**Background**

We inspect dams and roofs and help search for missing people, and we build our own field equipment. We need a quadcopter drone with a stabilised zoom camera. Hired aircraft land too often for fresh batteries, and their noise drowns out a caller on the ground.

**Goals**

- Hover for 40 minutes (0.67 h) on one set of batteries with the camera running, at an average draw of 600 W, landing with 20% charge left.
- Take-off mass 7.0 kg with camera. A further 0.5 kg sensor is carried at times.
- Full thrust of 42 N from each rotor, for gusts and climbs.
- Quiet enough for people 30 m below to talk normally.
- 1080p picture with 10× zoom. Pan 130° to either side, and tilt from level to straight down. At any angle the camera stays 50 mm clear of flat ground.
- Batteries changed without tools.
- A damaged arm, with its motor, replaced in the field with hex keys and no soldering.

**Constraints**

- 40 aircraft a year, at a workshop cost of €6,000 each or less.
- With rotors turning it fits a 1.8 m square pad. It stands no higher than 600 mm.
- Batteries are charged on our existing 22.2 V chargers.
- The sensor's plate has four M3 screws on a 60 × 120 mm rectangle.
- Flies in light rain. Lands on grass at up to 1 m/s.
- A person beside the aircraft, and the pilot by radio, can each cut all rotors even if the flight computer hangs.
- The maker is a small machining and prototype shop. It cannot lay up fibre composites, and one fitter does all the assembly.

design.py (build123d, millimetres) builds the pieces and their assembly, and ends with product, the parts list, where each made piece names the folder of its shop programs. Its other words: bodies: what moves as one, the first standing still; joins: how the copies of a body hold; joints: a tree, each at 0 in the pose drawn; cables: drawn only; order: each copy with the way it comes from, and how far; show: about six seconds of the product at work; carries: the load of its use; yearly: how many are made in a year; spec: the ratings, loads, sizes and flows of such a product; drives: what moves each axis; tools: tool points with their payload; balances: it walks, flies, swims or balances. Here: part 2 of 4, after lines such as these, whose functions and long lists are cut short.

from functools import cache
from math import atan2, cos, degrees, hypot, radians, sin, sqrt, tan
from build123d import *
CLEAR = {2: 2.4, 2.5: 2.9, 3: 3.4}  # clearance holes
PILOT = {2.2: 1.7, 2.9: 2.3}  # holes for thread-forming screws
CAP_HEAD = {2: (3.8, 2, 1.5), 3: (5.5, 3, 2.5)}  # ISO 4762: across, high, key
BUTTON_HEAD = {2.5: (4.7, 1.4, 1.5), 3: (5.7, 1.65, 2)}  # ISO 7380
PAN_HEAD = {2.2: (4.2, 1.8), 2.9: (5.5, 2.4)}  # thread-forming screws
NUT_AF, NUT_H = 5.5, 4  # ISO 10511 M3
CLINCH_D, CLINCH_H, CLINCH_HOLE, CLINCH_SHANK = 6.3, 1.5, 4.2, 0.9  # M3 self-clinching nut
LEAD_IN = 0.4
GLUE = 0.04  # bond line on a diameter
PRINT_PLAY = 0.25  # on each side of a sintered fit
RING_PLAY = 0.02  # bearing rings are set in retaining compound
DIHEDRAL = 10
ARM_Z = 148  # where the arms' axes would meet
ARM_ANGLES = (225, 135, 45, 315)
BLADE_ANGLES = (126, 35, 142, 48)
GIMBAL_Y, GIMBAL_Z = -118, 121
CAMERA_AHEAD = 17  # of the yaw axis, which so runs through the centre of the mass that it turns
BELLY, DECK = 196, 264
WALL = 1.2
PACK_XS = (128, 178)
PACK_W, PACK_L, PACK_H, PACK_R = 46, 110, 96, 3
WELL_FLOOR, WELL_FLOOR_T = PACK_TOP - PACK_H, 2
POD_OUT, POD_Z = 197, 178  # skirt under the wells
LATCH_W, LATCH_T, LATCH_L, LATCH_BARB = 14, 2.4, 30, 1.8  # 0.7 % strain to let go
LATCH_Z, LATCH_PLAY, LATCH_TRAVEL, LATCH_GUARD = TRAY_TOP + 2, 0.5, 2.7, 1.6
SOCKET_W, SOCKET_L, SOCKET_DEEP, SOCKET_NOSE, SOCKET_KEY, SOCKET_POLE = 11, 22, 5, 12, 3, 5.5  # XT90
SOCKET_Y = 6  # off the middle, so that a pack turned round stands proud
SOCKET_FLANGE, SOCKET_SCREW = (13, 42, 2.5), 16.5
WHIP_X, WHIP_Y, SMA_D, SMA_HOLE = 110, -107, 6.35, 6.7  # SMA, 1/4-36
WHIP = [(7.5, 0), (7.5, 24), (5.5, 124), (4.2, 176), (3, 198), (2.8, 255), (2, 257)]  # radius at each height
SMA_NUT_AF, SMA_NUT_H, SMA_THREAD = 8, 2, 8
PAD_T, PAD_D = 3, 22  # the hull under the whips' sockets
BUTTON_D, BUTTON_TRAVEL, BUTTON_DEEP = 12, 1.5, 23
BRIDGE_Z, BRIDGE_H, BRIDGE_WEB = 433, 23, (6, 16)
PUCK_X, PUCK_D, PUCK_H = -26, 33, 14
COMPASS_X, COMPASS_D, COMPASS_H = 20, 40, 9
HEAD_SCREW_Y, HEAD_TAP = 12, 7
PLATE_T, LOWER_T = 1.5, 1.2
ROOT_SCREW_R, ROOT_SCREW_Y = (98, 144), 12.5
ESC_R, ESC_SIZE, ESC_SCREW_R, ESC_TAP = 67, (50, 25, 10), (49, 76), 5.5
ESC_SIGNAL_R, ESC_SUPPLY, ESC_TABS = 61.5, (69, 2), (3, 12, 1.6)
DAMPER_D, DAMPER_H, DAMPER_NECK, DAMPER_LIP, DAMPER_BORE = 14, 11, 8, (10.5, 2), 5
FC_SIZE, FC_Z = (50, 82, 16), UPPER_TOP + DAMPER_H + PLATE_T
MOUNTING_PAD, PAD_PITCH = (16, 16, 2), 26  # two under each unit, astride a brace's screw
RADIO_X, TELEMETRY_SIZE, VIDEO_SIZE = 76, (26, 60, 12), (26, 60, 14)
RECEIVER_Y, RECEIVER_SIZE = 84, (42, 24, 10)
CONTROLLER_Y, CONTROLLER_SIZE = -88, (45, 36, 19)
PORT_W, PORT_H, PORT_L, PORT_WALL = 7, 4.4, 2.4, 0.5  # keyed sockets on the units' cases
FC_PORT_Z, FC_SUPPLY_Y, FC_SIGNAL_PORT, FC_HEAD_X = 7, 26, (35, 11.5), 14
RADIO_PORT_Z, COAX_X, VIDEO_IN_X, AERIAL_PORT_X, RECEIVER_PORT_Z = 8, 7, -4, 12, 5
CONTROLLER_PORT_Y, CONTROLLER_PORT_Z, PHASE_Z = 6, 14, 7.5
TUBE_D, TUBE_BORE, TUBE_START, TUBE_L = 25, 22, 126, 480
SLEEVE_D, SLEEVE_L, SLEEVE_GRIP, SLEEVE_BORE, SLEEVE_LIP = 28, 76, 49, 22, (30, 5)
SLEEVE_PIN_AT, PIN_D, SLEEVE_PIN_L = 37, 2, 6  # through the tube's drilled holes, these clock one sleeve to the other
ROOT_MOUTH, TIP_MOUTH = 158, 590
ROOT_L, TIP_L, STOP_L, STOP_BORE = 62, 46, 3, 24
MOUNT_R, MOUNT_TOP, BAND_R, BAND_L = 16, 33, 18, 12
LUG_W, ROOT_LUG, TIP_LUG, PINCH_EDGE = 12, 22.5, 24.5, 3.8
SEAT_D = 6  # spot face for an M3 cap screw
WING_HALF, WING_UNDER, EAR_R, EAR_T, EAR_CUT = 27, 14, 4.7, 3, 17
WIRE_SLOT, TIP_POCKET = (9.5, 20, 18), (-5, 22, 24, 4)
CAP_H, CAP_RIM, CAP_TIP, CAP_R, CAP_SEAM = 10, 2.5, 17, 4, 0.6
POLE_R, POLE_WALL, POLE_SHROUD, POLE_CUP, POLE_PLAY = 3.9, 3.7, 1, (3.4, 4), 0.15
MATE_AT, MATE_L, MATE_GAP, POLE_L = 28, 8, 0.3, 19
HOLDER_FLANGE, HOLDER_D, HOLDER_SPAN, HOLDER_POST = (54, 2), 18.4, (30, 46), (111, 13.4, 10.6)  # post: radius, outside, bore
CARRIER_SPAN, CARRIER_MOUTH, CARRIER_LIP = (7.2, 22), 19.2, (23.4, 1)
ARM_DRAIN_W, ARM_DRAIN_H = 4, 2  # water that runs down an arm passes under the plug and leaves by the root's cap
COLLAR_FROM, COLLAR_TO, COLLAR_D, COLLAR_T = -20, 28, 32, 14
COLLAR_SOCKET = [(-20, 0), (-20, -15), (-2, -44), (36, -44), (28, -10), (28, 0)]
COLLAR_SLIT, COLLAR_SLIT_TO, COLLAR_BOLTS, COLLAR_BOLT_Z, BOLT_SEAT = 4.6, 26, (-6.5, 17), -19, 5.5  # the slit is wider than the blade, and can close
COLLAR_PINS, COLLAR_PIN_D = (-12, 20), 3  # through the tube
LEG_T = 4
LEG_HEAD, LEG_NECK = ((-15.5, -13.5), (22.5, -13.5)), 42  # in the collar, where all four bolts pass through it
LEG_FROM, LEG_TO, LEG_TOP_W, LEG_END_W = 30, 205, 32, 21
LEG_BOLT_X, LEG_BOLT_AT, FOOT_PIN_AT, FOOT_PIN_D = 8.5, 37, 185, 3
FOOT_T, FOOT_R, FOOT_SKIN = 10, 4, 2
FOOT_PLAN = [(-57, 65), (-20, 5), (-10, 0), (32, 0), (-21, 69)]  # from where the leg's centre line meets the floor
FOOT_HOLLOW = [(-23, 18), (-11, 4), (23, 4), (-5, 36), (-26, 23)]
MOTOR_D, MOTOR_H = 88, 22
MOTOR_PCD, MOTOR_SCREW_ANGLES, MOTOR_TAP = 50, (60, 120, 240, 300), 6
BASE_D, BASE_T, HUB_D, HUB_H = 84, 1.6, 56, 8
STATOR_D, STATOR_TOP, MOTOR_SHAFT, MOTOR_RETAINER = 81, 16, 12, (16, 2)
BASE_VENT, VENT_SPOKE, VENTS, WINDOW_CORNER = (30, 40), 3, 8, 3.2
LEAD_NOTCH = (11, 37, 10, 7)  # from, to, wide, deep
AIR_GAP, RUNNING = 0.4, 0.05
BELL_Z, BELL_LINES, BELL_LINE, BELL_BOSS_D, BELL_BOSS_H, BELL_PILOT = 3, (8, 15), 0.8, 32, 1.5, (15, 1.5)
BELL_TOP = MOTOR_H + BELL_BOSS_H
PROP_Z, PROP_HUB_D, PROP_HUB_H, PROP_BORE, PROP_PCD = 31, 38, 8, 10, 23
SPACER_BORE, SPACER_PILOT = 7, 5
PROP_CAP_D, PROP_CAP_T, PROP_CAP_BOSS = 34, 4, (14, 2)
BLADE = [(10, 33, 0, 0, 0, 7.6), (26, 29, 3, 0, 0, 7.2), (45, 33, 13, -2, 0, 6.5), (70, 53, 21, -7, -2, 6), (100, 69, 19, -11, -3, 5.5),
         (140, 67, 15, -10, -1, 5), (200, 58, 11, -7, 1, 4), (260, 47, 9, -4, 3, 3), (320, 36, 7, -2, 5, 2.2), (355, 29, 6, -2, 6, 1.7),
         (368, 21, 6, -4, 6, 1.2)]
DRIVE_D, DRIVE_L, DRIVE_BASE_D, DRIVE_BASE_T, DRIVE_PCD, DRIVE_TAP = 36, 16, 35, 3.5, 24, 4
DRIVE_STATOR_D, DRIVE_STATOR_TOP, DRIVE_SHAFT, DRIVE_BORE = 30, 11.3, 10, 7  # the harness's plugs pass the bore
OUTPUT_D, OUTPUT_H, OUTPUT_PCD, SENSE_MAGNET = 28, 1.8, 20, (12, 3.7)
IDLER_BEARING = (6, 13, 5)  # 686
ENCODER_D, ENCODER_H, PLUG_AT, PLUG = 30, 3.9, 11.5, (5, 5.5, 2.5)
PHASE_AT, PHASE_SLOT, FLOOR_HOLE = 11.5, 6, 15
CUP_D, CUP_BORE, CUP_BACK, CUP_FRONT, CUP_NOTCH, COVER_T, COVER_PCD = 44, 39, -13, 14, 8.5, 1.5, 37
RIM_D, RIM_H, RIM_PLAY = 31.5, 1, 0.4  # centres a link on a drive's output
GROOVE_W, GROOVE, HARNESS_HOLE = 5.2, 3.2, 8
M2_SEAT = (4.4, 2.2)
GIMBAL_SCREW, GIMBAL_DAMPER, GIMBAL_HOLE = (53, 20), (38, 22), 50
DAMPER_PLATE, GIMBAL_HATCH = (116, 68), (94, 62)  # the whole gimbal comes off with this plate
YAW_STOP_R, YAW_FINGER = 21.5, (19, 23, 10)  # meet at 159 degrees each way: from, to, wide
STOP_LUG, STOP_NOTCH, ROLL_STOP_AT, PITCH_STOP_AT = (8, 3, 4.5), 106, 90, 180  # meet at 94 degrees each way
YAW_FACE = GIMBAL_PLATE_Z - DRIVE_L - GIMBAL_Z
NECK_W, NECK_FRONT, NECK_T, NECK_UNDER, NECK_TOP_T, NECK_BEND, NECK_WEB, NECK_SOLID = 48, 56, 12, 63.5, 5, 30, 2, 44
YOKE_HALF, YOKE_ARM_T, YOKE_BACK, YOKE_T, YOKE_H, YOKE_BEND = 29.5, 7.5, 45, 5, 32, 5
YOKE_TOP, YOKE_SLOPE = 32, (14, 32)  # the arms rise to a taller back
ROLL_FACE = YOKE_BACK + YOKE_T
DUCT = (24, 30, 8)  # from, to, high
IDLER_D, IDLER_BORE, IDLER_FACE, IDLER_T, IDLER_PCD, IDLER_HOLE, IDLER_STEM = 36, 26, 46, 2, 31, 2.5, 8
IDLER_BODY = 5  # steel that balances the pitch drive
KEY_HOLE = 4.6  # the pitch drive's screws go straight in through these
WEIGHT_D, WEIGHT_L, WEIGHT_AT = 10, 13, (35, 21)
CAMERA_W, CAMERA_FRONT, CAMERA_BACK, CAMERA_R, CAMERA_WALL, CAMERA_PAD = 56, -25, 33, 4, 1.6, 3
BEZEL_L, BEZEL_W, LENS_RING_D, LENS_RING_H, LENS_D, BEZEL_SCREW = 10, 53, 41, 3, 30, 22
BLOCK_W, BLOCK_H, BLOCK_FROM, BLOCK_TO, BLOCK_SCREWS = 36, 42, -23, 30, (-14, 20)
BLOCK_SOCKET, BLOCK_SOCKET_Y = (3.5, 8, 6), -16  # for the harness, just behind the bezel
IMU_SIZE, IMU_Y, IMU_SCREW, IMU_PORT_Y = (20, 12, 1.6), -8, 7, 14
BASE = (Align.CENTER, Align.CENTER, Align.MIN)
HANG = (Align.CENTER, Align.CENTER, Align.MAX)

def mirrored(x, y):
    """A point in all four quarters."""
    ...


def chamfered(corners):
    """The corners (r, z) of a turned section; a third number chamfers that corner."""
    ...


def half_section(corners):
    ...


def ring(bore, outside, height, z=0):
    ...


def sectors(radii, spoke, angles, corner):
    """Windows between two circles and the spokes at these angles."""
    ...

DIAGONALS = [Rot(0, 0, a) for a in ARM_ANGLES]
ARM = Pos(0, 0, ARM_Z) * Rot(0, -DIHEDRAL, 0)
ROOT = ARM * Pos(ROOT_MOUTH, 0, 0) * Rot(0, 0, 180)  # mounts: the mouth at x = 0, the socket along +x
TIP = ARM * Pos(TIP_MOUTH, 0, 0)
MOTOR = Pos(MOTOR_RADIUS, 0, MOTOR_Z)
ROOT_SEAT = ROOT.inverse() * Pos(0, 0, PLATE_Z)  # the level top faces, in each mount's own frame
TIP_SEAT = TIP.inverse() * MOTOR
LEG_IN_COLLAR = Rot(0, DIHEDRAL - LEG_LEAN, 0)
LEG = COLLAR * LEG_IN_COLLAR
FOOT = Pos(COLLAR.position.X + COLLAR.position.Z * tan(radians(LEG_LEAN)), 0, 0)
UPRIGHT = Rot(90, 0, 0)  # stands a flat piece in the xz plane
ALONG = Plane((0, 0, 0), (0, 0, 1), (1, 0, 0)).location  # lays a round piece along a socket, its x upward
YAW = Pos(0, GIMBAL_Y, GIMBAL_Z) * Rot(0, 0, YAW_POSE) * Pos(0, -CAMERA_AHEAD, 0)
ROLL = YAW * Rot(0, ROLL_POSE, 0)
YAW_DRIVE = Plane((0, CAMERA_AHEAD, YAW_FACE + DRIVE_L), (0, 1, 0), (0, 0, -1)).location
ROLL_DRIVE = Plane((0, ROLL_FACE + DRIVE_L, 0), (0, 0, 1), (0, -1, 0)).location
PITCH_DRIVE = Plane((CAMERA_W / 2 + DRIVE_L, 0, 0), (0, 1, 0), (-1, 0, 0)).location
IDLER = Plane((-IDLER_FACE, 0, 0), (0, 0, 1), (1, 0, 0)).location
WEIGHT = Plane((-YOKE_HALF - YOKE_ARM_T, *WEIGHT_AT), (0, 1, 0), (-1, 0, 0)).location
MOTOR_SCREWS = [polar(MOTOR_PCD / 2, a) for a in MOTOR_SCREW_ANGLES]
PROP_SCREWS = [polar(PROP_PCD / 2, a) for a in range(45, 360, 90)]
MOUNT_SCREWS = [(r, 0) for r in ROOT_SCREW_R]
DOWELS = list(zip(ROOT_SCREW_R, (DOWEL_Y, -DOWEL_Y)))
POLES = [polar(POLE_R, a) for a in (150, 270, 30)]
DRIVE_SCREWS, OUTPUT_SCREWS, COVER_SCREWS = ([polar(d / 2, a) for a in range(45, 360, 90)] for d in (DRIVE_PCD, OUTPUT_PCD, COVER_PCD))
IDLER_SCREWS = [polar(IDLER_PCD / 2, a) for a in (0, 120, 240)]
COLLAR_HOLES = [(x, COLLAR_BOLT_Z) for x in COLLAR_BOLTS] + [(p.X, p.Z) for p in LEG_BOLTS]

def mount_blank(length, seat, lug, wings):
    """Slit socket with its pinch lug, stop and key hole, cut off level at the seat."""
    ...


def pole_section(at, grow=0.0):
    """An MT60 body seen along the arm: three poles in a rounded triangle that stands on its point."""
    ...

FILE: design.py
def make_socket_holder():
    """It hangs through the lower plate into the root mount. The sleeve's window slides round its post, and so turns the plug to the socket."""
    (length, thick), (near, far), (post_r, post_d, post_bore) = HOLDER_FLANGE, HOLDER_SPAN, HOLDER_POST
    floor, top = MATE_AT - MATE_L + POLE_L, ROOT_SEAT * Pos(0, 0, LOWER_T + thick)
    drop = BELLY + thick - ARM_Z - post_r * tan(radians(DIHEDRAL))
    with BuildPart() as holder:
        with BuildSketch(Plane.YZ.offset(near)):
            Circle(HOLDER_D / 2)
        extrude(amount=far - near)
        chamfer(holder.edges().sort_by(Axis.X)[0], LEAD_IN)
        with BuildSketch(Plane(top)):
            with Locations((sum(ROOT_SCREW_R) / 2, 0)):
                RectangleRounded(length, HOLDER_D, 2)
            with Locations(MOUNT_SCREWS + DOWELS):
                Circle(CLEAR[3] / 2, mode=Mode.SUBTRACT)
        extrude(amount=-thick)
        with Locations(top * Pos(post_r, 0)):
            Cylinder(post_d / 2, drop, align=HANG)
            Cylinder(post_bore / 2, drop, align=HANG, mode=Mode.SUBTRACT)
            Cone(post_bore / 2, post_bore / 2 + thick / 2, thick / 2, align=HANG, mode=Mode.SUBTRACT)
        extrude(pole_section(near, POLE_PLAY), amount=floor - near, dir=(1, 0, 0), mode=Mode.SUBTRACT)
        extrude(pole_section(floor, -POLE_SHROUD), amount=far - floor, dir=(1, 0, 0), mode=Mode.SUBTRACT)
    return holder.part


def make_plug_carrier():
    """It holds the arm's plug in the tube's end; the sleeve's pin clocks it, with its drain groove below and free of glue."""
    (start, solid), (lip_d, lip_t), fit = CARRIER_SPAN, CARRIER_LIP, TUBE_BORE / 2 - POLE_PLAY
    end, floor = ROOT_MOUTH - TUBE_START, MATE_AT - MATE_GAP - POLE_L
    with BuildPart() as carrier:
        with BuildSketch():
            Polygon(chamfered([(start, 0), (start, fit, LEAD_IN), (end, fit), (end, lip_d / 2), (end + lip_t, lip_d / 2),
                               (end + lip_t, CARRIER_MOUTH / 2, 0.8), (solid, CARRIER_MOUTH / 2), (solid, 0)]), align=None)
        revolve(axis=Axis.X)
        extrude(pole_section(floor, POLE_PLAY), amount=POLE_L, dir=(1, 0, 0), mode=Mode.SUBTRACT)
        extrude(pole_section(start, -POLE_SHROUD), amount=POLE_L, dir=(1, 0, 0), mode=Mode.SUBTRACT)
        with Locations(Pos(end - SLEEVE_GRIP + SLEEVE_PIN_AT, 0, 0) * UPRIGHT):
            Cylinder(PIN_D / 2 + 0.1, TUBE_D, align=HANG, mode=Mode.SUBTRACT)
        with BuildSketch(Plane.YZ.offset(start)):
            with Locations((0, -TUBE_BORE / 2)):
                Rectangle(ARM_DRAIN_W, 2 * ARM_DRAIN_H)
        extrude(amount=end + lip_t - start, mode=Mode.SUBTRACT)
    return carrier.part


def ear_plan():
    """The motor mount from above: the socket and four ears."""
    with BuildSketch(mode=Mode.PRIVATE) as plan:
        Rectangle(3 * TIP_L, 2 * MOUNT_R)
        with Locations([Pos(x, 0) for x, y in MOTOR_SCREWS if y > 0]):
            SlotCenterToCenter(2 * MOTOR_SCREWS[0][1], 2 * EAR_R, rotation=90)
        fillet(plan.vertices().filter_by(lambda v: abs(v.X) < TIP_L and abs(v.Y) < MOUNT_R + 0.1), WINDOW_CORNER)
    return plan.sketch


def make_motor_mount():
    with BuildPart() as mount:
        add(mount_blank(TIP_L, TIP_SEAT, TIP_LUG, True))
        with BuildSketch(Plane(TIP_SEAT)):
            Rectangle(2 * TIP_L, 3 * WING_HALF)
            add(ear_plan(), mode=Mode.SUBTRACT)
        extrude(amount=-EAR_CUT, mode=Mode.SUBTRACT)
        with BuildSketch(Plane(TIP_SEAT)):
            with Locations((TIP_POCKET[0], 0)):
                RectangleRounded(*TIP_POCKET[1:3], WINDOW_CORNER)
        extrude(amount=-TIP_POCKET[3], mode=Mode.SUBTRACT)
        with BuildSketch(Plane(TIP_SEAT)):  # way for the phase wires
            with Locations((WIRE_SLOT[0], 0)):
                RectangleRounded(*WIRE_SLOT[1:], WINDOW_CORNER)
        extrude(amount=-EAR_CUT, mode=Mode.SUBTRACT)
        with Locations([TIP_SEAT * Pos(x, y, -EAR_CUT) * Rot(180, 0, 0) for x, y in MOTOR_SCREWS]):
            CounterBoreHole(CLEAR[3] / 2, SEAT_D / 2, EAR_CUT - EAR_T)
    return mount.part


def make_end_cap():
    """It is bonded in with its drain notch downward."""
    spigot, inner_end = STOP_BORE / 2 - PRINT_PLAY, 0.2 - STOP_L
    with BuildPart() as cap:
        with BuildSketch(Plane.XZ) as section:
            Polygon(chamfered([(spigot - WALL, inner_end), (spigot, inner_end, LEAD_IN), (spigot, 0), (MOUNT_R, 0, CAP_SEAM), (MOUNT_R, CAP_RIM), (CAP_TIP / 2, CAP_H), (0, CAP_H),
                               (0, CAP_H - WALL), (CAP_TIP / 2 - 1.5, CAP_H - WALL), (spigot - WALL, CAP_H / 2)]), align=None)
            fillet(section.vertices().filter_by(lambda v: v.X > 1 and round(v.Y, 3) in (CAP_RIM, CAP_H)), CAP_R)
        revolve()
        with BuildSketch(Plane.XY.offset(inner_end)):
            Rectangle(MOUNT_R + 1, ARM_DRAIN_W, align=(Align.MAX, Align.CENTER))
        extrude(amount=ARM_DRAIN_H - inner_end, mode=Mode.SUBTRACT)
    return cap.part


# ================================================================ legs
def leg_width(along):
    return LEG_TOP_W + (LEG_END_W - LEG_TOP_W) * (along - LEG_FROM) / (LEG_TO - LEG_FROM)


def leg_outline(play=0.0):
    top, end = LEG_TOP_W / 2 + play, LEG_END_W / 2 + play
    return [(-top, -LEG_FROM), (-end, -LEG_TO), (end, -LEG_TO), (top, -LEG_FROM)]


def make_leg_blade():
    def flat_place(x, z):
        at = (LEG_IN_COLLAR.inverse() * Pos(x, 0, z)).position
        return at.X, at.Z

    with BuildPart() as blade:
        with BuildSketch() as flat:
            Polygon(flat_place(*LEG_HEAD[0]), (-leg_width(LEG_NECK) / 2, -LEG_NECK), *leg_outline()[1:3], flat_place(*LEG_HEAD[1]), align=None)
            fillet(flat.vertices(), 2)
            with Locations([*[flat_place(*at) for at in COLLAR_HOLES], (0, -FOOT_PIN_AT)]):
                Circle(CLEAR[3] / 2, mode=Mode.SUBTRACT)
        extrude(amount=LEG_T)
    return blade.part


def make_leg_collar():
    with BuildPart() as collar:
        with BuildSketch(Plane.XZ) as side:
            Polygon(COLLAR_SOCKET, align=None)
            fillet(side.vertices().filter_by(lambda v: v.Y < 0), 2)
        extrude(amount=COLLAR_T / 2, both=True)
        with BuildSketch(Plane.YZ.offset(COLLAR_FROM)):
            Circle(COLLAR_D / 2)
        extrude(amount=COLLAR_TO - COLLAR_FROM)
        with Locations(Pos(COLLAR_FROM, 0, 0) * Rot(0, -90, 0), Pos(COLLAR_TO, 0, 0) * Rot(0, 90, 0)):
            CounterSinkHole(TUBE_D / 2, TUBE_D / 2 + 0.6, counter_sink_angle=90)
        Box(4 * COLLAR_TO, COLLAR_SLIT, COLLAR_SLIT_TO, align=HANG, mode=Mode.SUBTRACT)
        Box(4 * COLLAR_TO, LEG_T, 4 * COLLAR_TO, align=HANG, mode=Mode.SUBTRACT)  # slot for the blade
        with Locations([Pos(x, 0, 0) * UPRIGHT for x in COLLAR_PINS]):
            Cylinder(COLLAR_PIN_D / 2, 2 * COLLAR_D, mode=Mode.SUBTRACT)
        with Locations([Pos(x, 0, z) * UPRIGHT for x, z in COLLAR_HOLES]):
            Cylinder(CLEAR[3] / 2, COLLAR_D, mode=Mode.SUBTRACT)
            with Locations((0, 0, BOLT_SEAT)):
                Cylinder(SEAT_D / 2 + 0.1, COLLAR_D, align=BASE, mode=Mode.SUBTRACT)
        with BuildSketch(Plane.XZ.offset(-BOLT_SEAT)):  # nut traps
            with Locations(COLLAR_HOLES):
                RegularPolygon(NUT_AF / 2 + 0.15, 6, major_radius=False)
        extrude(amount=-COLLAR_D, mode=Mode.SUBTRACT)
    return collar.part


def make_foot():
    blade = FOOT.inverse() * LEG * UPRIGHT
    with BuildPart() as foot:
        with BuildSketch(Plane.XZ) as side:
            Polygon(FOOT_PLAN, align=None)
            fillet(side.vertices().filter_by(lambda v: v.Y < 10), FOOT_R)
        extrude(amount=FOOT_T / 2, both=True)
        chamfer(foot.faces().filter_by(Axis.Y).edges(), 1.5)
        with BuildSketch(Plane.XZ):  # hollow heel with a drain in the sole
            Polygon(FOOT_HOLLOW, align=None)
        extrude(amount=FOOT_T / 2 - FOOT_SKIN, both=True, mode=Mode.SUBTRACT)
        with Locations((FOOT_HOLLOW[1][0] + 5, 0, 0)):
            Cylinder(2.25, 5, align=BASE, mode=Mode.SUBTRACT)
        with BuildSketch(Plane(blade)):
            Polygon(leg_outline(PRINT_PLAY), align=None)
        extrude(amount=LEG_T / 2 + PRINT_PLAY, both=True, mode=Mode.SUBTRACT)
        with Locations(blade * Pos(0, -FOOT_PIN_AT)):
            Cylinder(FOOT_PIN_D / 2, FOOT_T, mode=Mode.SUBTRACT)
    return foot.part


# ================================================================ rotor motors and propellers
BASE_SECTION = [(MOTOR_RETAINER[0] / 2 + AIR_GAP, 0), (BASE_D / 2, 0, LEAD_IN), (BASE_D / 2, BASE_T), (HUB_D / 2, BASE_T), (HUB_D / 2, HUB_H), (STATOR_D / 2, HUB_H),
                (STATOR_D / 2, STATOR_TOP), ((MOTOR_SHAFT + RUNNING) / 2, STATOR_TOP), ((MOTOR_SHAFT + RUNNING) / 2, BELL_Z + RUNNING),
                (MOTOR_RETAINER[0] / 2 + AIR_GAP, BELL_Z + RUNNING)]
BELL_SECTION = [(0, BELL_Z - MOTOR_RETAINER[1]), (MOTOR_RETAINER[0] / 2, BELL_Z - MOTOR_RETAINER[1]), (MOTOR_RETAINER[0] / 2, BELL_Z), (MOTOR_SHAFT / 2, BELL_Z),
                (MOTOR_SHAFT / 2, STATOR_TOP + RUNNING), (MOTOR_RETAINER[0] / 2, STATOR_TOP + RUNNING), (MOTOR_RETAINER[0] / 2, STATOR_TOP + AIR_GAP),
                (STATOR_D / 2 + AIR_GAP, STATOR_TOP + AIR_GAP), (STATOR_D / 2 + AIR_GAP, BELL_Z), (MOTOR_D / 2, BELL_Z, 0.3), (MOTOR_D / 2, MOTOR_H, 1),
                (BELL_BOSS_D / 2, MOTOR_H), (BELL_BOSS_D / 2, BELL_TOP), (BELL_PILOT[0] / 2, BELL_TOP), (BELL_PILOT[0] / 2, BELL_TOP + BELL_PILOT[1], LEAD_IN),
                (0, BELL_TOP + BELL_PILOT[1])]
SPACER_SECTION = [(BELL_PILOT[0] / 2 + 0.03, BELL_TOP, LEAD_IN), (BELL_BOSS_D / 2, BELL_TOP, LEAD_IN), (BELL_BOSS_D / 2, PROP_Z, LEAD_IN), (PROP_BORE / 2 - 0.03, PROP_Z),
                  (PROP_BORE / 2 - 0.03, PROP_Z + SPACER_PILOT, LEAD_IN), (SPACER_BORE / 2, PROP_Z + SPACER_PILOT), (SPACER_BORE / 2, PROP_Z - 3), (BELL_PILOT[0] / 2 + 0.03, PROP_Z - 3)]
PROP_CAP_SECTION = [(SPACER_BORE / 2, 0), (PROP_CAP_D / 2, 0, LEAD_IN), (PROP_CAP_D / 2, PROP_CAP_T, 0.8), (PROP_CAP_BOSS[0] / 2, PROP_CAP_T),
                    (PROP_CAP_BOSS[0] / 2, PROP_CAP_T + PROP_CAP_BOSS[1], 0.8), (SPACER_BORE / 2, PROP_CAP_T + PROP_CAP_BOSS[1])]


def make_motor_base():
    with BuildPart() as base:
        revolve(half_section(BASE_SECTION))
        extrude(sectors(BASE_VENT, VENT_SPOKE, [(k + 0.5) * 360 / VENTS for k in range(VENTS)], WINDOW_CORNER), amount=BASE_T, dir=(0, 0, 1), mode=Mode.SUBTRACT)
        with BuildSketch():
            with Locations(((LEAD_NOTCH[0] + LEAD_NOTCH[1]) / 2, 0)):
                RectangleRounded(LEAD_NOTCH[1] - LEAD_NOTCH[0], LEAD_NOTCH[2], WINDOW_CORNER)
        extrude(amount=LEAD_NOTCH[3], mode=Mode.SUBTRACT)
        with Locations(MOTOR_SCREWS):
            Cylinder(1.5, MOTOR_TAP, align=BASE, mode=Mode.SUBTRACT)
    return base.part


def make_motor_bell():
    with BuildPart() as bell:
        revolve(half_section(BELL_SECTION))
        for z in BELL_LINES:
            add(ring(MOTOR_D - BELL_LINE, MOTOR_D + BELL_LINE, BELL_LINE, z), mode=Mode.SUBTRACT)
        with Locations([(x, y, BELL_TOP) for x, y in PROP_SCREWS]):
            Hole(1.5, MOTOR_TAP + 0.5)
    return bell.part


def turned(section, holes=(), hole_d=0):
    with BuildPart() as part:
        revolve(half_section(section))
        if holes:
            with Locations(holes):
                Cylinder(hole_d / 2, 4 * PROP_Z, mode=Mode.SUBTRACT)
    return part.part


def make_propeller_spacer():
    return turned(SPACER_SECTION, PROP_SCREWS, CLEAR[3])


def make_propeller_cap():
    return turned(PROP_CAP_SECTION, PROP_SCREWS, CLEAR[3])


def blade_section(radius, chord, twist, lead, rise, thick, hand):
    """An oval at the hub that turns into a cambered aerofoil."""
    foil = min(1, max(0, (radius - BLADE[1][0]) / (BLADE[3][0] - BLADE[1][0])))
    with BuildSketch(Plane.YZ.offset(radius), mode=Mode.PRIVATE) as section:
        with BuildLine():
            for side in (1, -1):
                points = []
                for u in [(1 - cos(radians(a * 22.5))) / 2 for a in range(9)]:
                    depth = thick * ((1 - foil) * sqrt(u * (1 - u)) + foil * 1.3 * sqrt(u) * (1 - u))
                    p = Vector(chord * (0.5 - u), side * depth + foil * 0.16 * chord * u * (1 - u)).rotate(Axis.Z, twist)
                    points.append((hand * (p.X + lead), p.Y + rise))
                Spline(points)
        make_face()
    return section.sketch


def make_propeller(hand):
    """hand 1 turns anticlockwise, seen from above."""
    with BuildPart() as propeller:
        blade = loft([blade_section(*row, hand) for row in BLADE])
        add(blade.rotate(Axis.Z, 180))
        Cylinder(PROP_HUB_D / 2, PROP_HUB_H)
        Cylinder(PROP_BORE / 2, PROP_HUB_H, mode=Mode.SUBTRACT)
        with Locations(PROP_SCREWS):
            Cylinder(1.6, PROP_HUB_H, mode=Mode.SUBTRACT)
    return propeller.part


# ================================================================ gimbal drives
IDLER_SEAT_R, IDLER_JOURNAL_R = (IDLER_BEARING[1] + RING_PLAY) / 2, (IDLER_BEARING[0] - RING_PLAY) / 2
DRIVE_BASE_SECTION = [((DRIVE_SHAFT + RUNNING) / 2, 0), (DRIVE_BASE_D / 2, 0, 0.3), (DRIVE_BASE_D / 2, DRIVE_BASE_T), (DRIVE_STATOR_D / 2, DRIVE_BASE_T),
                      (DRIVE_STATOR_D / 2, DRIVE_STATOR_TOP), ((DRIVE_SHAFT + RUNNING) / 2, DRIVE_STATOR_TOP)]
DRIVE_ROTOR_SECTION = [(DRIVE_BORE / 2, -SENSE_MAGNET[1], 0.3), (SENSE_MAGNET[0] / 2, -SENSE_MAGNET[1]), (SENSE_MAGNET[0] / 2, -RUNNING), (DRIVE_SHAFT / 2, -RUNNING),
                       (DRIVE_SHAFT / 2, DRIVE_STATOR_TOP + RUNNING), (SENSE_MAGNET[0] / 2, DRIVE_STATOR_TOP + RUNNING), (SENSE_MAGNET[0] / 2, DRIVE_STATOR_TOP + AIR_GAP),
                       (DRIVE_STATOR_D / 2 + AIR_GAP, DRIVE_STATOR_TOP + AIR_GAP), (DRIVE_STATOR_D / 2 + AIR_GAP, DRIVE_BASE_T + AIR_GAP), (DRIVE_D / 2, DRIVE_BASE_T + AIR_GAP),
                       (DRIVE_D / 2, DRIVE_L - OUTPUT_H), (OUTPUT_D / 2, DRIVE_L - OUTPUT_H), (OUTPUT_D / 2, DRIVE_L, 0.3), (DRIVE_BORE / 2, DRIVE_L, 0.3)]
IDLER_REACH = IDLER_FACE - CAMERA_W / 2
IDLER_SECTION = [(0, -IDLER_T), (IDLER_D / 2, -IDLER_T, LEAD_IN), (IDLER_D / 2, 0), (IDLER_BORE / 2 - PRINT_PLAY, 0), (IDLER_BORE / 2 - PRINT_PLAY, IDLER_BODY, LEAD_IN),
                 (IDLER_STEM / 2, IDLER_BODY), (IDLER_STEM / 2, IDLER_REACH), (IDLER_JOURNAL_R, IDLER_REACH), (IDLER_JOURNAL_R, IDLER_REACH + IDLER_BEARING[2], 0.3),
                 (0, IDLER_REACH + IDLER_BEARING[2])]
WEIGHT_SECTION = [(1.6, 0), (WEIGHT_D / 2, 0, LEAD_IN), (WEIGHT_D / 2, WEIGHT_L, 1), (1.6, WEIGHT_L)]


def make_drive_base():
    with BuildPart() as base:
        revolve(half_section(DRIVE_BASE_SECTION))
        with Locations(DRIVE_SCREWS):
            Cylinder(1, DRIVE_TAP, align=BASE, mode=Mode.SUBTRACT)
        with Locations((-PHASE_AT, 0)):  # the phases come out here
            Cylinder(2, DRIVE_BASE_T, align=BASE, mode=Mode.SUBTRACT)
    return base.part


def make_drive_rotor():
    with BuildPart() as rotor:
        revolve(half_section(DRIVE_ROTOR_SECTION))
        with Locations([(x, y, DRIVE_L) for x, y in OUTPUT_SCREWS]):
            Hole(1, DRIVE_TAP)
    return rotor.part


def make_drive_board():
    """Encoder and driver board on its spacing ring; z = 0 lies on the link's floor. The phases come through its notch to a socket of their own."""
    with BuildPart() as board:
        Cylinder(ENCODER_D / 2, ENCODER_H, align=HANG)
        Cylinder(FLOOR_HOLE / 2, ENCODER_H - 1, align=HANG, mode=Mode.SUBTRACT)
        with Locations((PLUG_AT, 0, -ENCODER_H), (0, PLUG_AT, -ENCODER_H)):
            Box(*PLUG, align=HANG)
        with Locations((0, 1 - PLUG_AT, -ENCODER_H)):
            Box(6, 6, 1, align=HANG)
        with Locations((-PHASE_AT - PHASE_SLOT / 2, 0)):
            Box(2 * PHASE_SLOT - 1, PHASE_SLOT, ENCODER_H, align=HANG, mode=Mode.SUBTRACT)
        Hole(HARNESS_HOLE / 2)
        with Locations(DRIVE_SCREWS):
            Hole(CLEAR[2] / 2)
    return board.part


def drive_floor():
    """The holes in what a drive is screwed to: for its shaft, its phase plug and its screws."""
    with BuildSketch(mode=Mode.PRIVATE) as holes:
        Circle(FLOOR_HOLE / 2)
        with Locations((-PHASE_AT / 2, 0)):
            SlotCenterToCenter(PHASE_AT, PHASE_SLOT)
        with Locations(DRIVE_SCREWS):
            Circle(CLEAR[2] / 2)
    return holes.sketch


def drive_room(place):
    """What a drive and its board hollow out of the cup that a link carries."""
    with BuildPart() as room:
        with Locations((0, 0, CUP_BACK)):
            Cylinder(CUP_BORE / 2, -CUP_BACK - PLATE_T, align=BASE)
            with Locations(COVER_SCREWS):
                Cylinder(2.8, -CUP_BACK, align=BASE, mode=Mode.SUBTRACT)
                Cylinder(PILOT[2.2] / 2, 6.5, align=BASE)
            with Locations((CUP_D / 2, 0)):  # notch for the harness
                Box(10, GROOVE_W, CUP_NOTCH, align=BASE)
        Cylinder(CUP_BORE / 2, DRIVE_L, align=BASE)
        extrude(drive_floor(), amount=PLATE_T, dir=(0, 0, -1))
    return place * room.part


def cup():
    with Locations((0, 0, CUP_BACK)):
        Cylinder(CUP_D / 2, CUP_FRONT - CUP_BACK, align=BASE)


def output_seat(thick):
    """A boss, centring rim and holes on the link that a drive turns; z = 0 is the drive's output face."""
    with Locations((0, 0, -RIM_H)):
        Cylinder(RIM_D / 2, thick + RIM_H, align=BASE)
        Cone(OUTPUT_D / 2 + RIM_PLAY, (OUTPUT_D + RIM_PLAY) / 2, RIM_H, align=BASE, mode=Mode.SUBTRACT)
    Cylinder(HARNESS_HOLE / 2, thick, align=BASE, mode=Mode.SUBTRACT)
    with Locations(OUTPUT_SCREWS):
        Cylinder(CLEAR[2] / 2, thick, align=BASE, mode=Mode.SUBTRACT)


def head_seats(thick):
    with Locations([(x, y, thick) for x, y in OUTPUT_SCREWS]):
        Cylinder(M2_SEAT[0] / 2, M2_SEAT[1], align=HANG, mode=Mode.SUBTRACT)


def stop_lug(angle):
    """A lug on the link that a drive turns; z = 0 is the drive's output face."""
    with Locations(Rot(0, 0, angle - 90) * Pos(0, (CUP_D + CUP_BORE) / 4)):
        Box(*STOP_LUG, align=HANG)


def stop_notch(drive, angle):
    """The notch in a cup's rim in which that lug swings."""
    with Locations(drive * Pos(0, 0, DRIVE_L - STOP_LUG[2] - 1) * Rot(0, 0, angle - STOP_NOTCH)):
        Cylinder(CUP_D / 2 + 1, STOP_LUG[2] + 1, 2 * STOP_NOTCH, align=None, mode=Mode.SUBTRACT)


def make_drive_cover():
    with BuildPart() as cover:
        Cylinder(CUP_D / 2, COVER_T, align=HANG)
        chamfer(cover.edges().sort_by(Axis.Z)[0], 0.6)
        with Locations(COVER_SCREWS):
            Hole(1.25)
    return cover.part


# ================================================================ gimbal links and camera
def make_damper_plate():
    with BuildPart() as plate:
        with BuildSketch():
            RectangleRounded(*DAMPER_PLATE, 8)
            Circle(GIMBAL_HOLE / 2, mode=Mode.SUBTRACT)
            with Locations(mirrored(*GIMBAL_DAMPER)):
                Circle(DAMPER_NECK / 2, mode=Mode.SUBTRACT)
            with Locations(mirrored(*GIMBAL_SCREW)):
                Circle(CLEAR[3] / 2, mode=Mode.SUBTRACT)
        extrude(amount=PLATE_T)
    return plate.part


def make_gimbal_plate():
    with BuildPart() as plate:
        with BuildSketch() as flat:
            Circle(DRIVE_D / 2)
            for s in (1, -1):
                SlotCenterPoint((0, 0), (GIMBAL_DAMPER[0], s * GIMBAL_DAMPER[1]), DAMPER_D + 1)
            with Locations((0, -YAW_STOP_R / 2)):
                SlotCenterToCenter(YAW_STOP_R, 9, rotation=90)
            fillet(flat.vertices().filter_by(lambda v: hypot(v.X, v.Y) < YAW_STOP_R), 2)
            with Locations((0, -YAW_STOP_R)):
                Circle(CLEAR[3] / 2, mode=Mode.SUBTRACT)
            add(drive_floor(), rotation=90, mode=Mode.SUBTRACT)
            with Locations(mirrored(*GIMBAL_DAMPER)):
                Circle(DAMPER_NECK / 2, mode=Mode.SUBTRACT)
        extrude(amount=PLATE_T)
    return plate.part


def neck_side(inset, outset, foot):
    """The yaw arm from the side: level under the belly, then down behind the camera."""
    start, y0, z0 = CAMERA_AHEAD, NECK_FRONT + inset, NECK_UNDER + inset
    y1, z1 = NECK_FRONT + NECK_T + outset, NECK_UNDER + NECK_TOP_T + outset
    with BuildSketch(Plane.YZ, mode=Mode.PRIVATE) as side:
        with BuildLine():
            FilletPolyline((start, z0), (y0, z0), (y0, foot), radius=NECK_BEND + inset)
            FilletPolyline((start, z1), (y1, z1), (y1, foot), radius=NECK_BEND + 8 + outset)
            Line((start, z0), (start, z1))
            Line((y0, foot), (y1, foot))
        make_face()
    return side.sketch


def make_yaw_arm():
    hub = YAW_DRIVE * Pos(0, 0, DRIVE_L)
    with BuildPart() as pocket:  # between the ribs of the bend
        extrude(Pos(GROOVE_W / 2 + NECK_WEB, 0, 0) * neck_side(NECK_WEB, 1, CUP_D / 2 + 3), amount=NECK_W / 2 - GROOVE_W / 2 - 2 * NECK_WEB - 1, dir=(1, 0, 0))
        split(bisect_by=Plane.XZ.offset(-NECK_SOLID), keep=Keep.BOTTOM)
        mirror(about=Plane.YZ)
    with BuildPart() as arm:
        extrude(neck_side(0, 0, 0), amount=NECK_W / 2, both=True)
        with BuildSketch():
            edge = [(RIM_D / 2 - 0.3, CAMERA_AHEAD), (NECK_W / 2 + 1, NECK_SOLID - 2), (NECK_W / 2 + 1, 2 * NECK_FRONT)]
            Polygon(edge + [(-x, y) for x, y in edge[::-1]], align=None)
        extrude(amount=YAW_FACE, mode=Mode.INTERSECT)
        with BuildSketch(Plane.XZ.offset(-NECK_FRONT)):
            Circle(NECK_W / 2)
        extrude(amount=-NECK_T)
        with Locations(ROLL_DRIVE):
            cup()
        add(drive_room(ROLL_DRIVE), mode=Mode.SUBTRACT)
        stop_notch(ROLL_DRIVE, ROLL_STOP_AT)
        with BuildSketch(Plane((0, CAMERA_AHEAD, NECK_UNDER + NECK_WEB))):  # finger that meets the stop screw
            Circle(YAW_FINGER[1])
            Circle(YAW_FINGER[0], mode=Mode.SUBTRACT)
            Rectangle(YAW_FINGER[2], CUP_D, align=(Align.CENTER, Align.MIN), mode=Mode.INTERSECT)
        extrude(amount=YAW_FACE + DRIVE_L - 1 - NECK_UNDER - NECK_WEB)
        with Locations(hub):
            output_seat(YAW_FACE - NECK_UNDER)
            head_seats(YAW_FACE - NECK_UNDER)
        add(pocket.part, mode=Mode.SUBTRACT)
        extrude(neck_side(NECK_WEB, 0.3, CUP_D / 2 + 3), amount=GROOVE_W / 2, both=True, mode=Mode.SUBTRACT)  # groove for the harness
    return arm.part


def yoke_plan(inset, outset, start):
    """A U from above, open toward the lens."""
    x0, y0 = YOKE_HALF + inset, YOKE_BACK + inset
    x1, y1 = YOKE_HALF + YOKE_ARM_T + outset, ROLL_FACE + outset
    with BuildSketch(mode=Mode.PRIVATE) as plan:
        with BuildLine():
            FilletPolyline((x0, start), (x0, y0), (-x0, y0), (-x0, start), radius=YOKE_BEND + inset)
            FilletPolyline((x1, start), (x1, y1), (-x1, y1), (-x1, start), radius=YOKE_BEND + YOKE_T + outset)
            Line((x0, start), (x1, start))
            Line((-x0, start), (-x1, start))
        make_face()
    return plan.sketch

def make_yoke():
    with BuildPart() as groove:  # for the harness, from the roll shaft round to the pitch drive
        with BuildSketch() as plan:
            with Locations((0, DUCT[0])):
                Rectangle(2 * (YOKE_HALF + GROOVE), YOKE_BACK + GROOVE - DUCT[0], align=(Align.CENTER, Align.MIN))
            fillet(plan.vertices().group_by(Axis.Y)[-1], YOKE_BEND + GROOVE)
            Rectangle(2 * CAMERA_W, 2 * CAMERA_W, align=(Align.MIN, Align.MIN), mode=Mode.INTERSECT)
            with Locations((YOKE_HALF, DUCT[0])):
                Rectangle(CAMERA_W, 9, align=(Align.MIN, Align.MIN))
            with Locations((PITCH_DRIVE.position.X - CUP_BACK, CUP_BORE / 2)):
                Rectangle(CUP_NOTCH + 2, DUCT[0] - CUP_BORE / 2 + 1, align=(Align.MAX, Align.MIN))
        extrude(amount=GROOVE_W / 2, both=True)
    with BuildPart() as yoke:
        extrude(yoke_plan(0, 0, 0), amount=YOKE_TOP, both=True)
        with BuildSketch(Plane.YZ) as side:
            Polygon((0, -YOKE_H / 2), (ROLL_FACE, -YOKE_H / 2), (ROLL_FACE, YOKE_TOP), (YOKE_SLOPE[1], YOKE_TOP), (YOKE_SLOPE[0], YOKE_H / 2), (0, YOKE_H / 2), align=None)
            fillet(side.vertices().filter_by(lambda v: round(v.X) == YOKE_SLOPE[1]), YOKE_BEND)
        extrude(amount=CAMERA_W, both=True, mode=Mode.INTERSECT)
        with Locations(ROLL_DRIVE * Pos(0, 0, DRIVE_L)):
            output_seat(YOKE_T)
            head_seats(YOKE_T)
            stop_lug(ROLL_STOP_AT)
        with Locations(PITCH_DRIVE):
            cup()
            with Locations((CUP_BORE / 2, 0, CUP_BACK)):
                Box(DUCT[1] - CUP_BORE / 2, DUCT[2], CUP_FRONT - CUP_BACK, align=(Align.MIN, Align.CENTER, Align.MIN))
        add(drive_room(PITCH_DRIVE), mode=Mode.SUBTRACT)
        stop_notch(PITCH_DRIVE, PITCH_STOP_AT)
        add(groove.part, mode=Mode.SUBTRACT)
        with Locations(IDLER):
            Cylinder(IDLER_D / 2, IDLER_FACE - YOKE_HALF, align=BASE)
            Cylinder(IDLER_BORE / 2, IDLER_FACE - YOKE_HALF, align=BASE, mode=Mode.SUBTRACT)
            with Locations(IDLER_SCREWS):
                Cylinder(PILOT[2.2] / 2, 7, align=BASE, mode=Mode.SUBTRACT)
        with Locations(WEIGHT):
            Cylinder(PILOT[2.9] / 2, YOKE_ARM_T, align=HANG, mode=Mode.SUBTRACT)
    return yoke.part


def make_idler_hub():
    return turned(IDLER_SECTION, IDLER_SCREWS, IDLER_HOLE)


def make_balance_weight():
    return turned(WEIGHT_SECTION)


def make_camera_housing():
    half, length = CAMERA_W / 2, CAMERA_BACK - CAMERA_FRONT
    front = Plane.XZ.offset(-CAMERA_FRONT)
    idler_side = Plane((-half, 0, 0), PITCH_DRIVE.x_axis.direction, (1, 0, 0)).location
    with BuildPart() as housing:
        with BuildSketch(front):
            RectangleRounded(CAMERA_W, CAMERA_W, CAMERA_R)
        extrude(amount=-length)
        fillet(housing.edges().group_by(Axis.Y)[-1], CAMERA_R - 0.5)
        with BuildSketch(front):
            RectangleRounded(CAMERA_W - 2 * CAMERA_WALL, CAMERA_W - 2 * CAMERA_WALL, CAMERA_R - CAMERA_WALL)
        extrude(amount=CAMERA_WALL + 0.4 - length, mode=Mode.SUBTRACT)
        with BuildSketch(front):  # corner bosses for the bezel's screws
            with Locations(mirrored(BEZEL_SCREW + 0.8, BEZEL_SCREW + 0.8)):
                RectangleRounded(8, 8, 2.4)
            with Locations(mirrored(BEZEL_SCREW, BEZEL_SCREW)):
                Circle(PILOT[2.2] / 2, mode=Mode.SUBTRACT)
        extrude(amount=-9)
        with Locations([Pos(0, y, -half) for y in BLOCK_SCREWS]):
            with Locations((0, 0, 1)):
                Box(20, 8, half - BLOCK_H / 2 - 1, align=BASE)
            Cylinder(CLEAR[2] / 2, half, align=BASE, mode=Mode.SUBTRACT)
            Cylinder(M2_SEAT[0] / 2, M2_SEAT[1], align=BASE, mode=Mode.SUBTRACT)
        with Locations(PITCH_DRIVE * Pos(0, 0, DRIVE_L)):
            output_seat(CAMERA_PAD)
            stop_lug(PITCH_STOP_AT)
        with Locations(idler_side):
            Cylinder(IDLER_BEARING[1] / 2 + 2.2, IDLER_BEARING[2] + 1.2, align=BASE)
            Cylinder(IDLER_SEAT_R, IDLER_BEARING[2], align=BASE, mode=Mode.SUBTRACT)
            Cylinder(IDLER_BEARING[1] / 2 - 0.8, 2 * IDLER_BEARING[2], align=BASE, mode=Mode.SUBTRACT)
            with Locations(OUTPUT_SCREWS):
                Cylinder(KEY_HOLE / 2, 2 * IDLER_BEARING[2], align=BASE, mode=Mode.SUBTRACT)
    return housing.part


def make_camera_bezel():
    """z runs from the housing's mouth toward the scene."""
    with BuildPart() as bezel:
        with BuildSketch():
            RectangleRounded(CAMERA_W, CAMERA_W, CAMERA_R)
        with BuildSketch(Plane.XY.offset(BEZEL_L)):
            RectangleRounded(BEZEL_W, BEZEL_W, CAMERA_R)
        loft()
        chamfer(bezel.edges().group_by(Axis.Z)[-1], 0.8)
        with Locations((0, 0, BEZEL_L)):
            Cylinder(LENS_RING_D / 2, LENS_RING_H, align=BASE)
        with Locations((0, 0, BEZEL_L + LENS_RING_H)):
            CounterSinkHole(LENS_D / 2 + 0.5, LENS_RING_D / 2 - 2.5, counter_sink_angle=90)
        with BuildSketch():
            RectangleRounded(CAMERA_W - 6, CAMERA_W - 6, CAMERA_R)
            with Locations(mirrored(BEZEL_SCREW + 1, BEZEL_SCREW + 1)):
                RectangleRounded(9.4, 9.4, 3, mode=Mode.SUBTRACT)
        extrude(amount=BEZEL_L - 2, mode=Mode.SUBTRACT)
        with Locations([(x, y, BEZEL_L) for x, y in mirrored(BEZEL_SCREW, BEZEL_SCREW)]):
            CounterBoreHole(1.25, 2.3, 2)
    return bezel.part


def make_zoom_block():
    """z is the optical axis, from the crossing of the gimbal's axes toward the scene."""
    with BuildPart() as block:
        with BuildSketch(Plane.XY.offset(-BLOCK_TO)):
            RectangleRounded(BLOCK_W, BLOCK_H, 2)
        extrude(amount=BLOCK_TO - BLOCK_FROM)
        Cylinder(LENS_D / 2, BEZEL_L - CAMERA_FRONT, align=BASE)
        with Locations((0, 0, BEZEL_L - CAMERA_FRONT)):
            Hole(LENS_D / 2 - 2 + GLUE, 2.5)
        with Locations([Pos(0, -BLOCK_H / 2, -y) * UPRIGHT for y in BLOCK_SCREWS]):
            Hole(1, 5)
        with Locations((BLOCK_W / 2, 0, -BLOCK_SOCKET_Y)):
            Box(*BLOCK_SOCKET, align=(Align.MIN, Align.CENTER, Align.CENTER))
        with Locations(Pos(0, BLOCK_H / 2, 0) * Rot(-90, 0, 0)):
            with Locations((0, IMU_PORT_Y)):
                Box(*PLUG, align=BASE)
            with Locations((IMU_SCREW, IMU_Y), (-IMU_SCREW, IMU_Y)):
                Hole(1, 3.5)
    return block.part


def make_camera_imu():
    with BuildPart() as imu:
        Box(*IMU_SIZE, align=BASE)
        with Locations((0, IMU_SIZE[1] / 2 - PLUG[1] / 2, IMU_SIZE[2])):
            Box(*PLUG[:2], 2, align=BASE)
        with Locations((0, -3, IMU_SIZE[2])):
            Box(3, 3, 0.9, align=BASE)
        with Locations((IMU_SCREW, 0), (-IMU_SCREW, 0)):
            Hole(CLEAR[2] / 2)
    return imu.part


def make_front_lens():
    with BuildPart() as lens:
        with BuildSketch(Plane.XZ):
            with BuildLine():
                Polyline((0, 2.3), (0, 0), (LENS_D / 2 - 2, 0), (LENS_D / 2 - 2, 1))
                TangentArc((0, 2.3), (LENS_D / 2 - 2, 1), tangent=(1, 0))
            make_face()
        revolve()
    return lens.part


# ================================================================ bought parts
def cap_screw(d, length):
    across, high, key = CAP_HEAD[d]
    with BuildPart() as screw:
        revolve(half_section([(0, -length), (d / 2, -length, 0.12 * d), (d / 2, 0), (across / 2, 0), (across / 2, high, 0.1 * d), (0, high)]))
        with BuildSketch(Plane.XY.offset(high)):
            RegularPolygon(key / 2, 6, major_radius=False)
        extrude(amount=-0.55 * high, mode=Mode.SUBTRACT)
    return screw.part


def button_screw(d, length):
    across, high, key = BUTTON_HEAD[d]
    with BuildPart() as screw:
        revolve(half_section([(0, -length), (d / 2, -length, 0.12 * d), (d / 2, 0), (across / 2, 0), (across / 2, 0.15 * high),
                              (0.45 * across, 0.45 * high), (0.7 * key, high), (0, high)]))
        with BuildSketch(Plane.XY.offset(high)):
            RegularPolygon(key / 2, 6, major_radius=False)
        extrude(amount=-0.65 * high, mode=Mode.SUBTRACT)
    return screw.part


def tapping_screw(d, length):
    across, high = PAN_HEAD[d]
    with BuildPart() as screw:
        revolve(half_section([(0, -length), (0.1 * d, -length), (d / 2, 0.8 * d - length), (d / 2, 0), (across / 2, 0), (across / 2, high, 0.4 * high), (0, high)]))
        with Locations([Pos(0, 0, high) * Rot(0, 0, a) for a in (0, 90)]):
            Box(d, 0.25 * d, 0.5 * high, align=HANG, mode=Mode.SUBTRACT)
    return screw.part


def hexagon(across, height, bore, z=0):
    with BuildPart() as part:
        with BuildSketch(Plane.XY.offset(z)):
            RegularPolygon(across / 2, 6, major_radius=False)
            Circle(bore / 2, mode=Mode.SUBTRACT)
        extrude(amount=height)
    return part.part


def make_lock_nut():
    with BuildPart() as nut:
        add(hexagon(NUT_AF, 2.4, 3))
        revolve(half_section([(1.5, 2.4), (2.6, 2.4), (2.6, NUT_H, 0.4), (1.5, NUT_H)]))
    return nut.part


def bearing_rings(bore, outside, width):
    step = outside - bore
    with BuildPart() as outer:
        add(ring(bore + step / 3, outside, width))
        with Locations((0, 0, 0), (0, 0, width)):  # the shields lie below the faces
            Cylinder(bore / 2 + step / 3, 0.6, mode=Mode.SUBTRACT)
    return ring(bore, bore + 0.32 * step, width), outer.part


def spring_pin(d, length):
    with BuildPart() as pin:
        revolve(half_section([(0.3 * d, -length / 2), (d / 2, -length / 2, 0.1 * d), (d / 2, length / 2, 0.1 * d), (0.3 * d, length / 2)]))
        Box(0.12 * d, d, length, align=(Align.CENTER, Align.MAX, Align.CENTER), mode=Mode.SUBTRACT)
    return pin.part


def rod(d, start, end):
    return turned([(0, start), (d / 2, start, 0.1 * d), (d / 2, end, 0.1 * d), (0, end)])


def make_clinch_nut():
    return turned([(1.5, -CLINCH_SHANK), (CLINCH_HOLE / 2, -CLINCH_SHANK), (CLINCH_HOLE / 2, 0), (CLINCH_D / 2, 0), (CLINCH_D / 2, CLINCH_H), (1.5, CLINCH_H)])


def make_phase_socket():
    back = MATE_AT - MATE_L + POLE_L
    with BuildPart() as socket:
        extrude(pole_section(MATE_AT, -POLE_SHROUD), amount=MATE_L, dir=(-1, 0, 0))
        chamfer(socket.edges().group_by(Axis.X)[0], 0.6)
        extrude(pole_section(MATE_AT), amount=back - MATE_AT, dir=(1, 0, 0))
        with Locations([Pos(back, y, z) * Rot(0, 90, 0) for y, z in POLES]):
            Hole(POLE_CUP[0] / 2, POLE_CUP[1])
    return socket.part


def make_phase_plug():
    mouth = MATE_AT - MATE_GAP
    with BuildPart() as plug:
        extrude(pole_section(mouth), amount=POLE_L, dir=(-1, 0, 0))
        extrude(pole_section(mouth, 0.1 - POLE_SHROUD), amount=MATE_L, dir=(-1, 0, 0), mode=Mode.SUBTRACT)
        with Locations([Pos(mouth - POLE_L, y, z) * Rot(0, -90, 0) for y, z in POLES]):
            Hole(POLE_CUP[0] / 2, POLE_CUP[1])
    return plug.part


def make_mounting_pad():
    with BuildPart() as pad:
        Box(*MOUNTING_PAD, align=BASE)
    return pad.part


def make_damper():
    """Hollow silicone ball between two plates, z = 0 on the lower one."""
    with BuildPart() as damper:
        with Locations((0, 0, DAMPER_H / 2)):
            Sphere(DAMPER_D / 2)
            Box(DAMPER_D + 1, DAMPER_D + 1, DAMPER_H, mode=Mode.INTERSECT)
            Cylinder(DAMPER_NECK / 2, DAMPER_H + 2 * PLATE_T)
        with Locations((0, 0, DAMPER_H + PLATE_T), Pos(0, 0, -PLATE_T) * Rot(180, 0, 0)):
            Cone(DAMPER_LIP[0] / 2, DAMPER_NECK / 2, DAMPER_LIP[1], align=BASE)
        Hole(DAMPER_BORE / 2)
    return damper.part


def cased(size, ports, fins=0):
    """An electronic unit standing on z = 0. Each port (x, y, z) is a keyed socket on its case."""
    with BuildPart() as case:
        with BuildSketch():
            RectangleRounded(*size[:2], 2.5)
        extrude(amount=size[2])
        chamfer(case.edges().group_by(Axis.Z)[-1], 0.8)
        if fins:
            with Locations((0, 0, size[2])):
                with GridLocations(3, 0, fins, 1):
                    Box(1.6, size[1] - 6, 2, align=HANG, mode=Mode.SUBTRACT)
        for x, y, z in ports:
            out = Vector(0, 0, 1) if z == size[2] else Vector(x, 0, 0) if abs(x) == size[0] / 2 else Vector(0, y, 0)
            with BuildSketch(Plane((x, y, z), (0, 1, 0) if out.Y == 0 else (1, 0, 0), out)) as socket:
                Rectangle(PORT_W, PORT_H)
                chamfer(socket.vertices().group_by(Axis.Y)[-1], 0.8)
                offset(amount=-PORT_WALL, kind=Kind.INTERSECTION, mode=Mode.SUBTRACT)
            extrude(amount=PORT_L)
    return case.part


def make_flight_controller():
    x, y, top = FC_SIZE[0] / 2, FC_SIZE[1] / 2, FC_SIZE[2]
    return cased(FC_SIZE, [*[(s * x, FC_SUPPLY_Y, FC_PORT_Z) for s in (1, -1)], *[(*at, FC_SIGNAL_PORT[1]) for at in mirrored(x, FC_SIGNAL_PORT[0])],
                           *[(s * FC_HEAD_X, 0, top) for s in (1, -1)], *[(*at, FC_PORT_Z) for at in ((-x, 0), (0, y), (0, -y))]])


def make_telemetry_radio():
    return cased(TELEMETRY_SIZE, [(TELEMETRY_SIZE[0] / 2, 0, RADIO_PORT_Z), (-COAX_X, -TELEMETRY_SIZE[1] / 2, RADIO_PORT_Z)])


def make_video_transmitter():
    return cased(VIDEO_SIZE, [(-VIDEO_SIZE[0] / 2, 0, RADIO_PORT_Z), *[(x, -VIDEO_SIZE[1] / 2, RADIO_PORT_Z) for x in (COAX_X, VIDEO_IN_X)]], fins=7)


def make_control_receiver():
    """Data on top, the kill line at one end, two aerials at the back."""
    x, y = RECEIVER_SIZE[0] / 2, RECEIVER_SIZE[1] / 2
    return cased(RECEIVER_SIZE, [(0, 0, RECEIVER_SIZE[2]), (-x, 0, RECEIVER_PORT_Z), *[(s * AERIAL_PORT_X, y, RECEIVER_PORT_Z) for s in (1, -1)]])


def make_gimbal_controller():
    x, y = CONTROLLER_SIZE[0] / 2, CONTROLLER_SIZE[1] / 2
    return cased(CONTROLLER_SIZE, [port for s in (1, -1) for port in ((s * x, CONTROLLER_PORT_Y, RADIO_PORT_Z), (0, s * y, CONTROLLER_PORT_Z))])


def make_speed_controller():
    with BuildPart() as esc:
        add(cased(ESC_SIZE, [(ESC_SIGNAL_R - ESC_R, 0, ESC_SIZE[2])], fins=7))
        with Locations((ESC_SIZE[0] / 2, 0, PHASE_Z - 1.3)):  # solder tabs for the phases
            Box(*ESC_TABS, align=(Align.MIN, Align.CENTER, Align.MAX))
        with Locations([(r - ESC_R, 0) for r in ESC_SCREW_R]):
            Cylinder(1.25, ESC_TAP, align=BASE, mode=Mode.SUBTRACT)
    return esc.part


def socket_nose(play=0.0):
    """XT90: two bevelled corners key it."""
    with BuildSketch(mode=Mode.PRIVATE) as nose:
        Rectangle(SOCKET_W + 2 * play, SOCKET_L + 2 * play)
        chamfer(nose.vertices().group_by(Axis.Y)[-1], SOCKET_KEY)
    return nose.sketch


def make_pack():
    with BuildPart() as pack:
        Box(PACK_W, PACK_L, PACK_H, align=BASE)
        fillet(pack.edges(), PACK_R)
        with Locations((0, SOCKET_Y)):
            Box(SOCKET_FLANGE[0] + 1, SOCKET_FLANGE[1] + 2, SOCKET_FLANGE[2] + 3, align=BASE, mode=Mode.SUBTRACT)
        extrude(Pos(0, SOCKET_Y) * socket_nose(0.1), amount=SOCKET_NOSE + SOCKET_FLANGE[2], dir=(0, 0, 1), mode=Mode.SUBTRACT)
        with Locations((0, PACK_L / 2, LATCH_Z - LATCH_PLAY - WELL_FLOOR)):  # notch for the catch
            Box(LATCH_W + 2, 5, 7, align=BASE, mode=Mode.SUBTRACT)
    return pack.part


def make_pack_socket():
    with BuildPart() as socket:
        with BuildSketch():
            RectangleRounded(*SOCKET_FLANGE[:2], 3)
            with Locations((0, SOCKET_SCREW), (0, -SOCKET_SCREW)):
                Circle(1.6, mode=Mode.SUBTRACT)
        extrude(amount=SOCKET_FLANGE[2])
        Box(SOCKET_W, SOCKET_L, SOCKET_DEEP, align=HANG)
        extrude(socket_nose(), amount=SOCKET_NOSE + SOCKET_FLANGE[2], dir=(0, 0, 1))
        chamfer(socket.edges().group_by(Axis.Z)[-1], 0.8)
        with Locations([(0, s * SOCKET_POLE, SOCKET_NOSE + SOCKET_FLANGE[2]) for s in (1, -1)]):
            Hole(2.25, SOCKET_NOSE - 2)
    return socket.part


def make_whip():
    return turned([(SMA_D / 2, 0), *WHIP, (0, WHIP[-1][1]), (0, SMA_THREAD - SMA_NUT_H), (SMA_D / 2, SMA_THREAD - SMA_NUT_H)])


def make_whip_socket():
    """Right-angle bulkhead socket; z = 0 on the deck."""
    with BuildPart() as socket:
        with Locations((0, 0, -PAD_T)):
            Cylinder(SMA_D / 2, SMA_THREAD + PAD_T - 0.5, align=BASE)
            Cylinder(5, 2, align=HANG)
            Box(7, 7, 12, align=HANG)
    return socket.part


def receiver_head(section):
    with BuildPart() as head:
        revolve(half_section(section))
        with Locations((0, HEAD_SCREW_Y), (0, -HEAD_SCREW_Y)):
            Cylinder(1.25, HEAD_TAP, align=BASE, mode=Mode.SUBTRACT)
    return head.part


def make_satellite_receiver():
    return receiver_head([(0, 0), (PUCK_D / 2, 0), (PUCK_D / 2, 5), (PUCK_D / 2 - 1.5, PUCK_H - 3), (PUCK_D / 2 - 4, PUCK_H - 0.5), (0, PUCK_H)])


def make_compass():
    return receiver_head([(0, 0), (15, 0), (15, 3), (COMPASS_D / 2, 4), (COMPASS_D / 2, COMPASS_H - 2.5), (COMPASS_D / 2 - 3, COMPASS_H - 0.5), (0, COMPASS_H)])


def make_button_body():
    with BuildPart() as body:
        revolve(half_section([(0, -18), (BUTTON_D / 2 - 1, -18), (BUTTON_D / 2 - 1, -12), (BUTTON_D / 2, -12), (BUTTON_D / 2, 0), (7, 0), (7, 1.5, 0.8),
                              (4.6, 1.5), (4.6, -1.1 - BUTTON_TRAVEL), (0, -1.1 - BUTTON_TRAVEL)]))
        with Locations((2.5, 0, -18), (-2.5, 0, -18)):
            Box(0.5, 2.2, BUTTON_DEEP - 18, align=HANG)
    return body.part


def make_button_cap():
    return turned([(0, -1), (4.5, -1), (4.5, 1.8, 0.25), (0, 1.8)])


# ================================================================ assembly
ARMS = [d * ARM for d in DIAGONALS]
MOTORS = [d * MOTOR for d in DIAGONALS]
ROTORS = [m * Rot(0, 0, blade - arm) for m, blade, arm in zip(MOTORS, BLADE_ANGLES, ARM_ANGLES)]
MOUNTS = [(d * ROOT, ROOT_L, ROOT_LUG) for d in DIAGONALS] + [(d * TIP, TIP_L, TIP_LUG) for d in DIAGONALS]
GIMBAL = Pos(0, GIMBAL_Y, 0)
STATORS = [GIMBAL * Pos(0, -CAMERA_AHEAD, GIMBAL_Z) * YAW_DRIVE, YAW * ROLL_DRIVE, ROLL * PITCH_DRIVE]
OUTPUTS = [YAW * YAW_DRIVE, ROLL * ROLL_DRIVE, ROLL * PITCH_DRIVE]
OUTPUT_GRIPS = [YAW_FACE - NECK_UNDER - M2_SEAT[1], YOKE_T - M2_SEAT[1], CAMERA_PAD]
BEZEL = ROLL * Pos(0, CAMERA_FRONT, 0) * UPRIGHT
PACKS = [Pos(s * x, 0, WELL_FLOOR) for s in (1, -1) for x in PACK_XS]
WHIPS = [Pos(s * WHIP_X, WHIP_Y, DECK) for s in (1, -1)]
BRIDGE_TOP = BRIDGE_Z + BRIDGE_H
ROOTS = [d * ROOT for d in DIAGONALS]
SLEEVES = [at * Pos(length - STOP_L - SLEEVE_L, 0, 0) * ALONG for at, length, _ in MOUNTS]
LIDS = [Pos(0, SOCKET_Y, POD_Z) * Rot(0, 0, a) for a in (0, 180)]
IMU = ROLL * Pos(0, IMU_Y, BLOCK_H / 2)
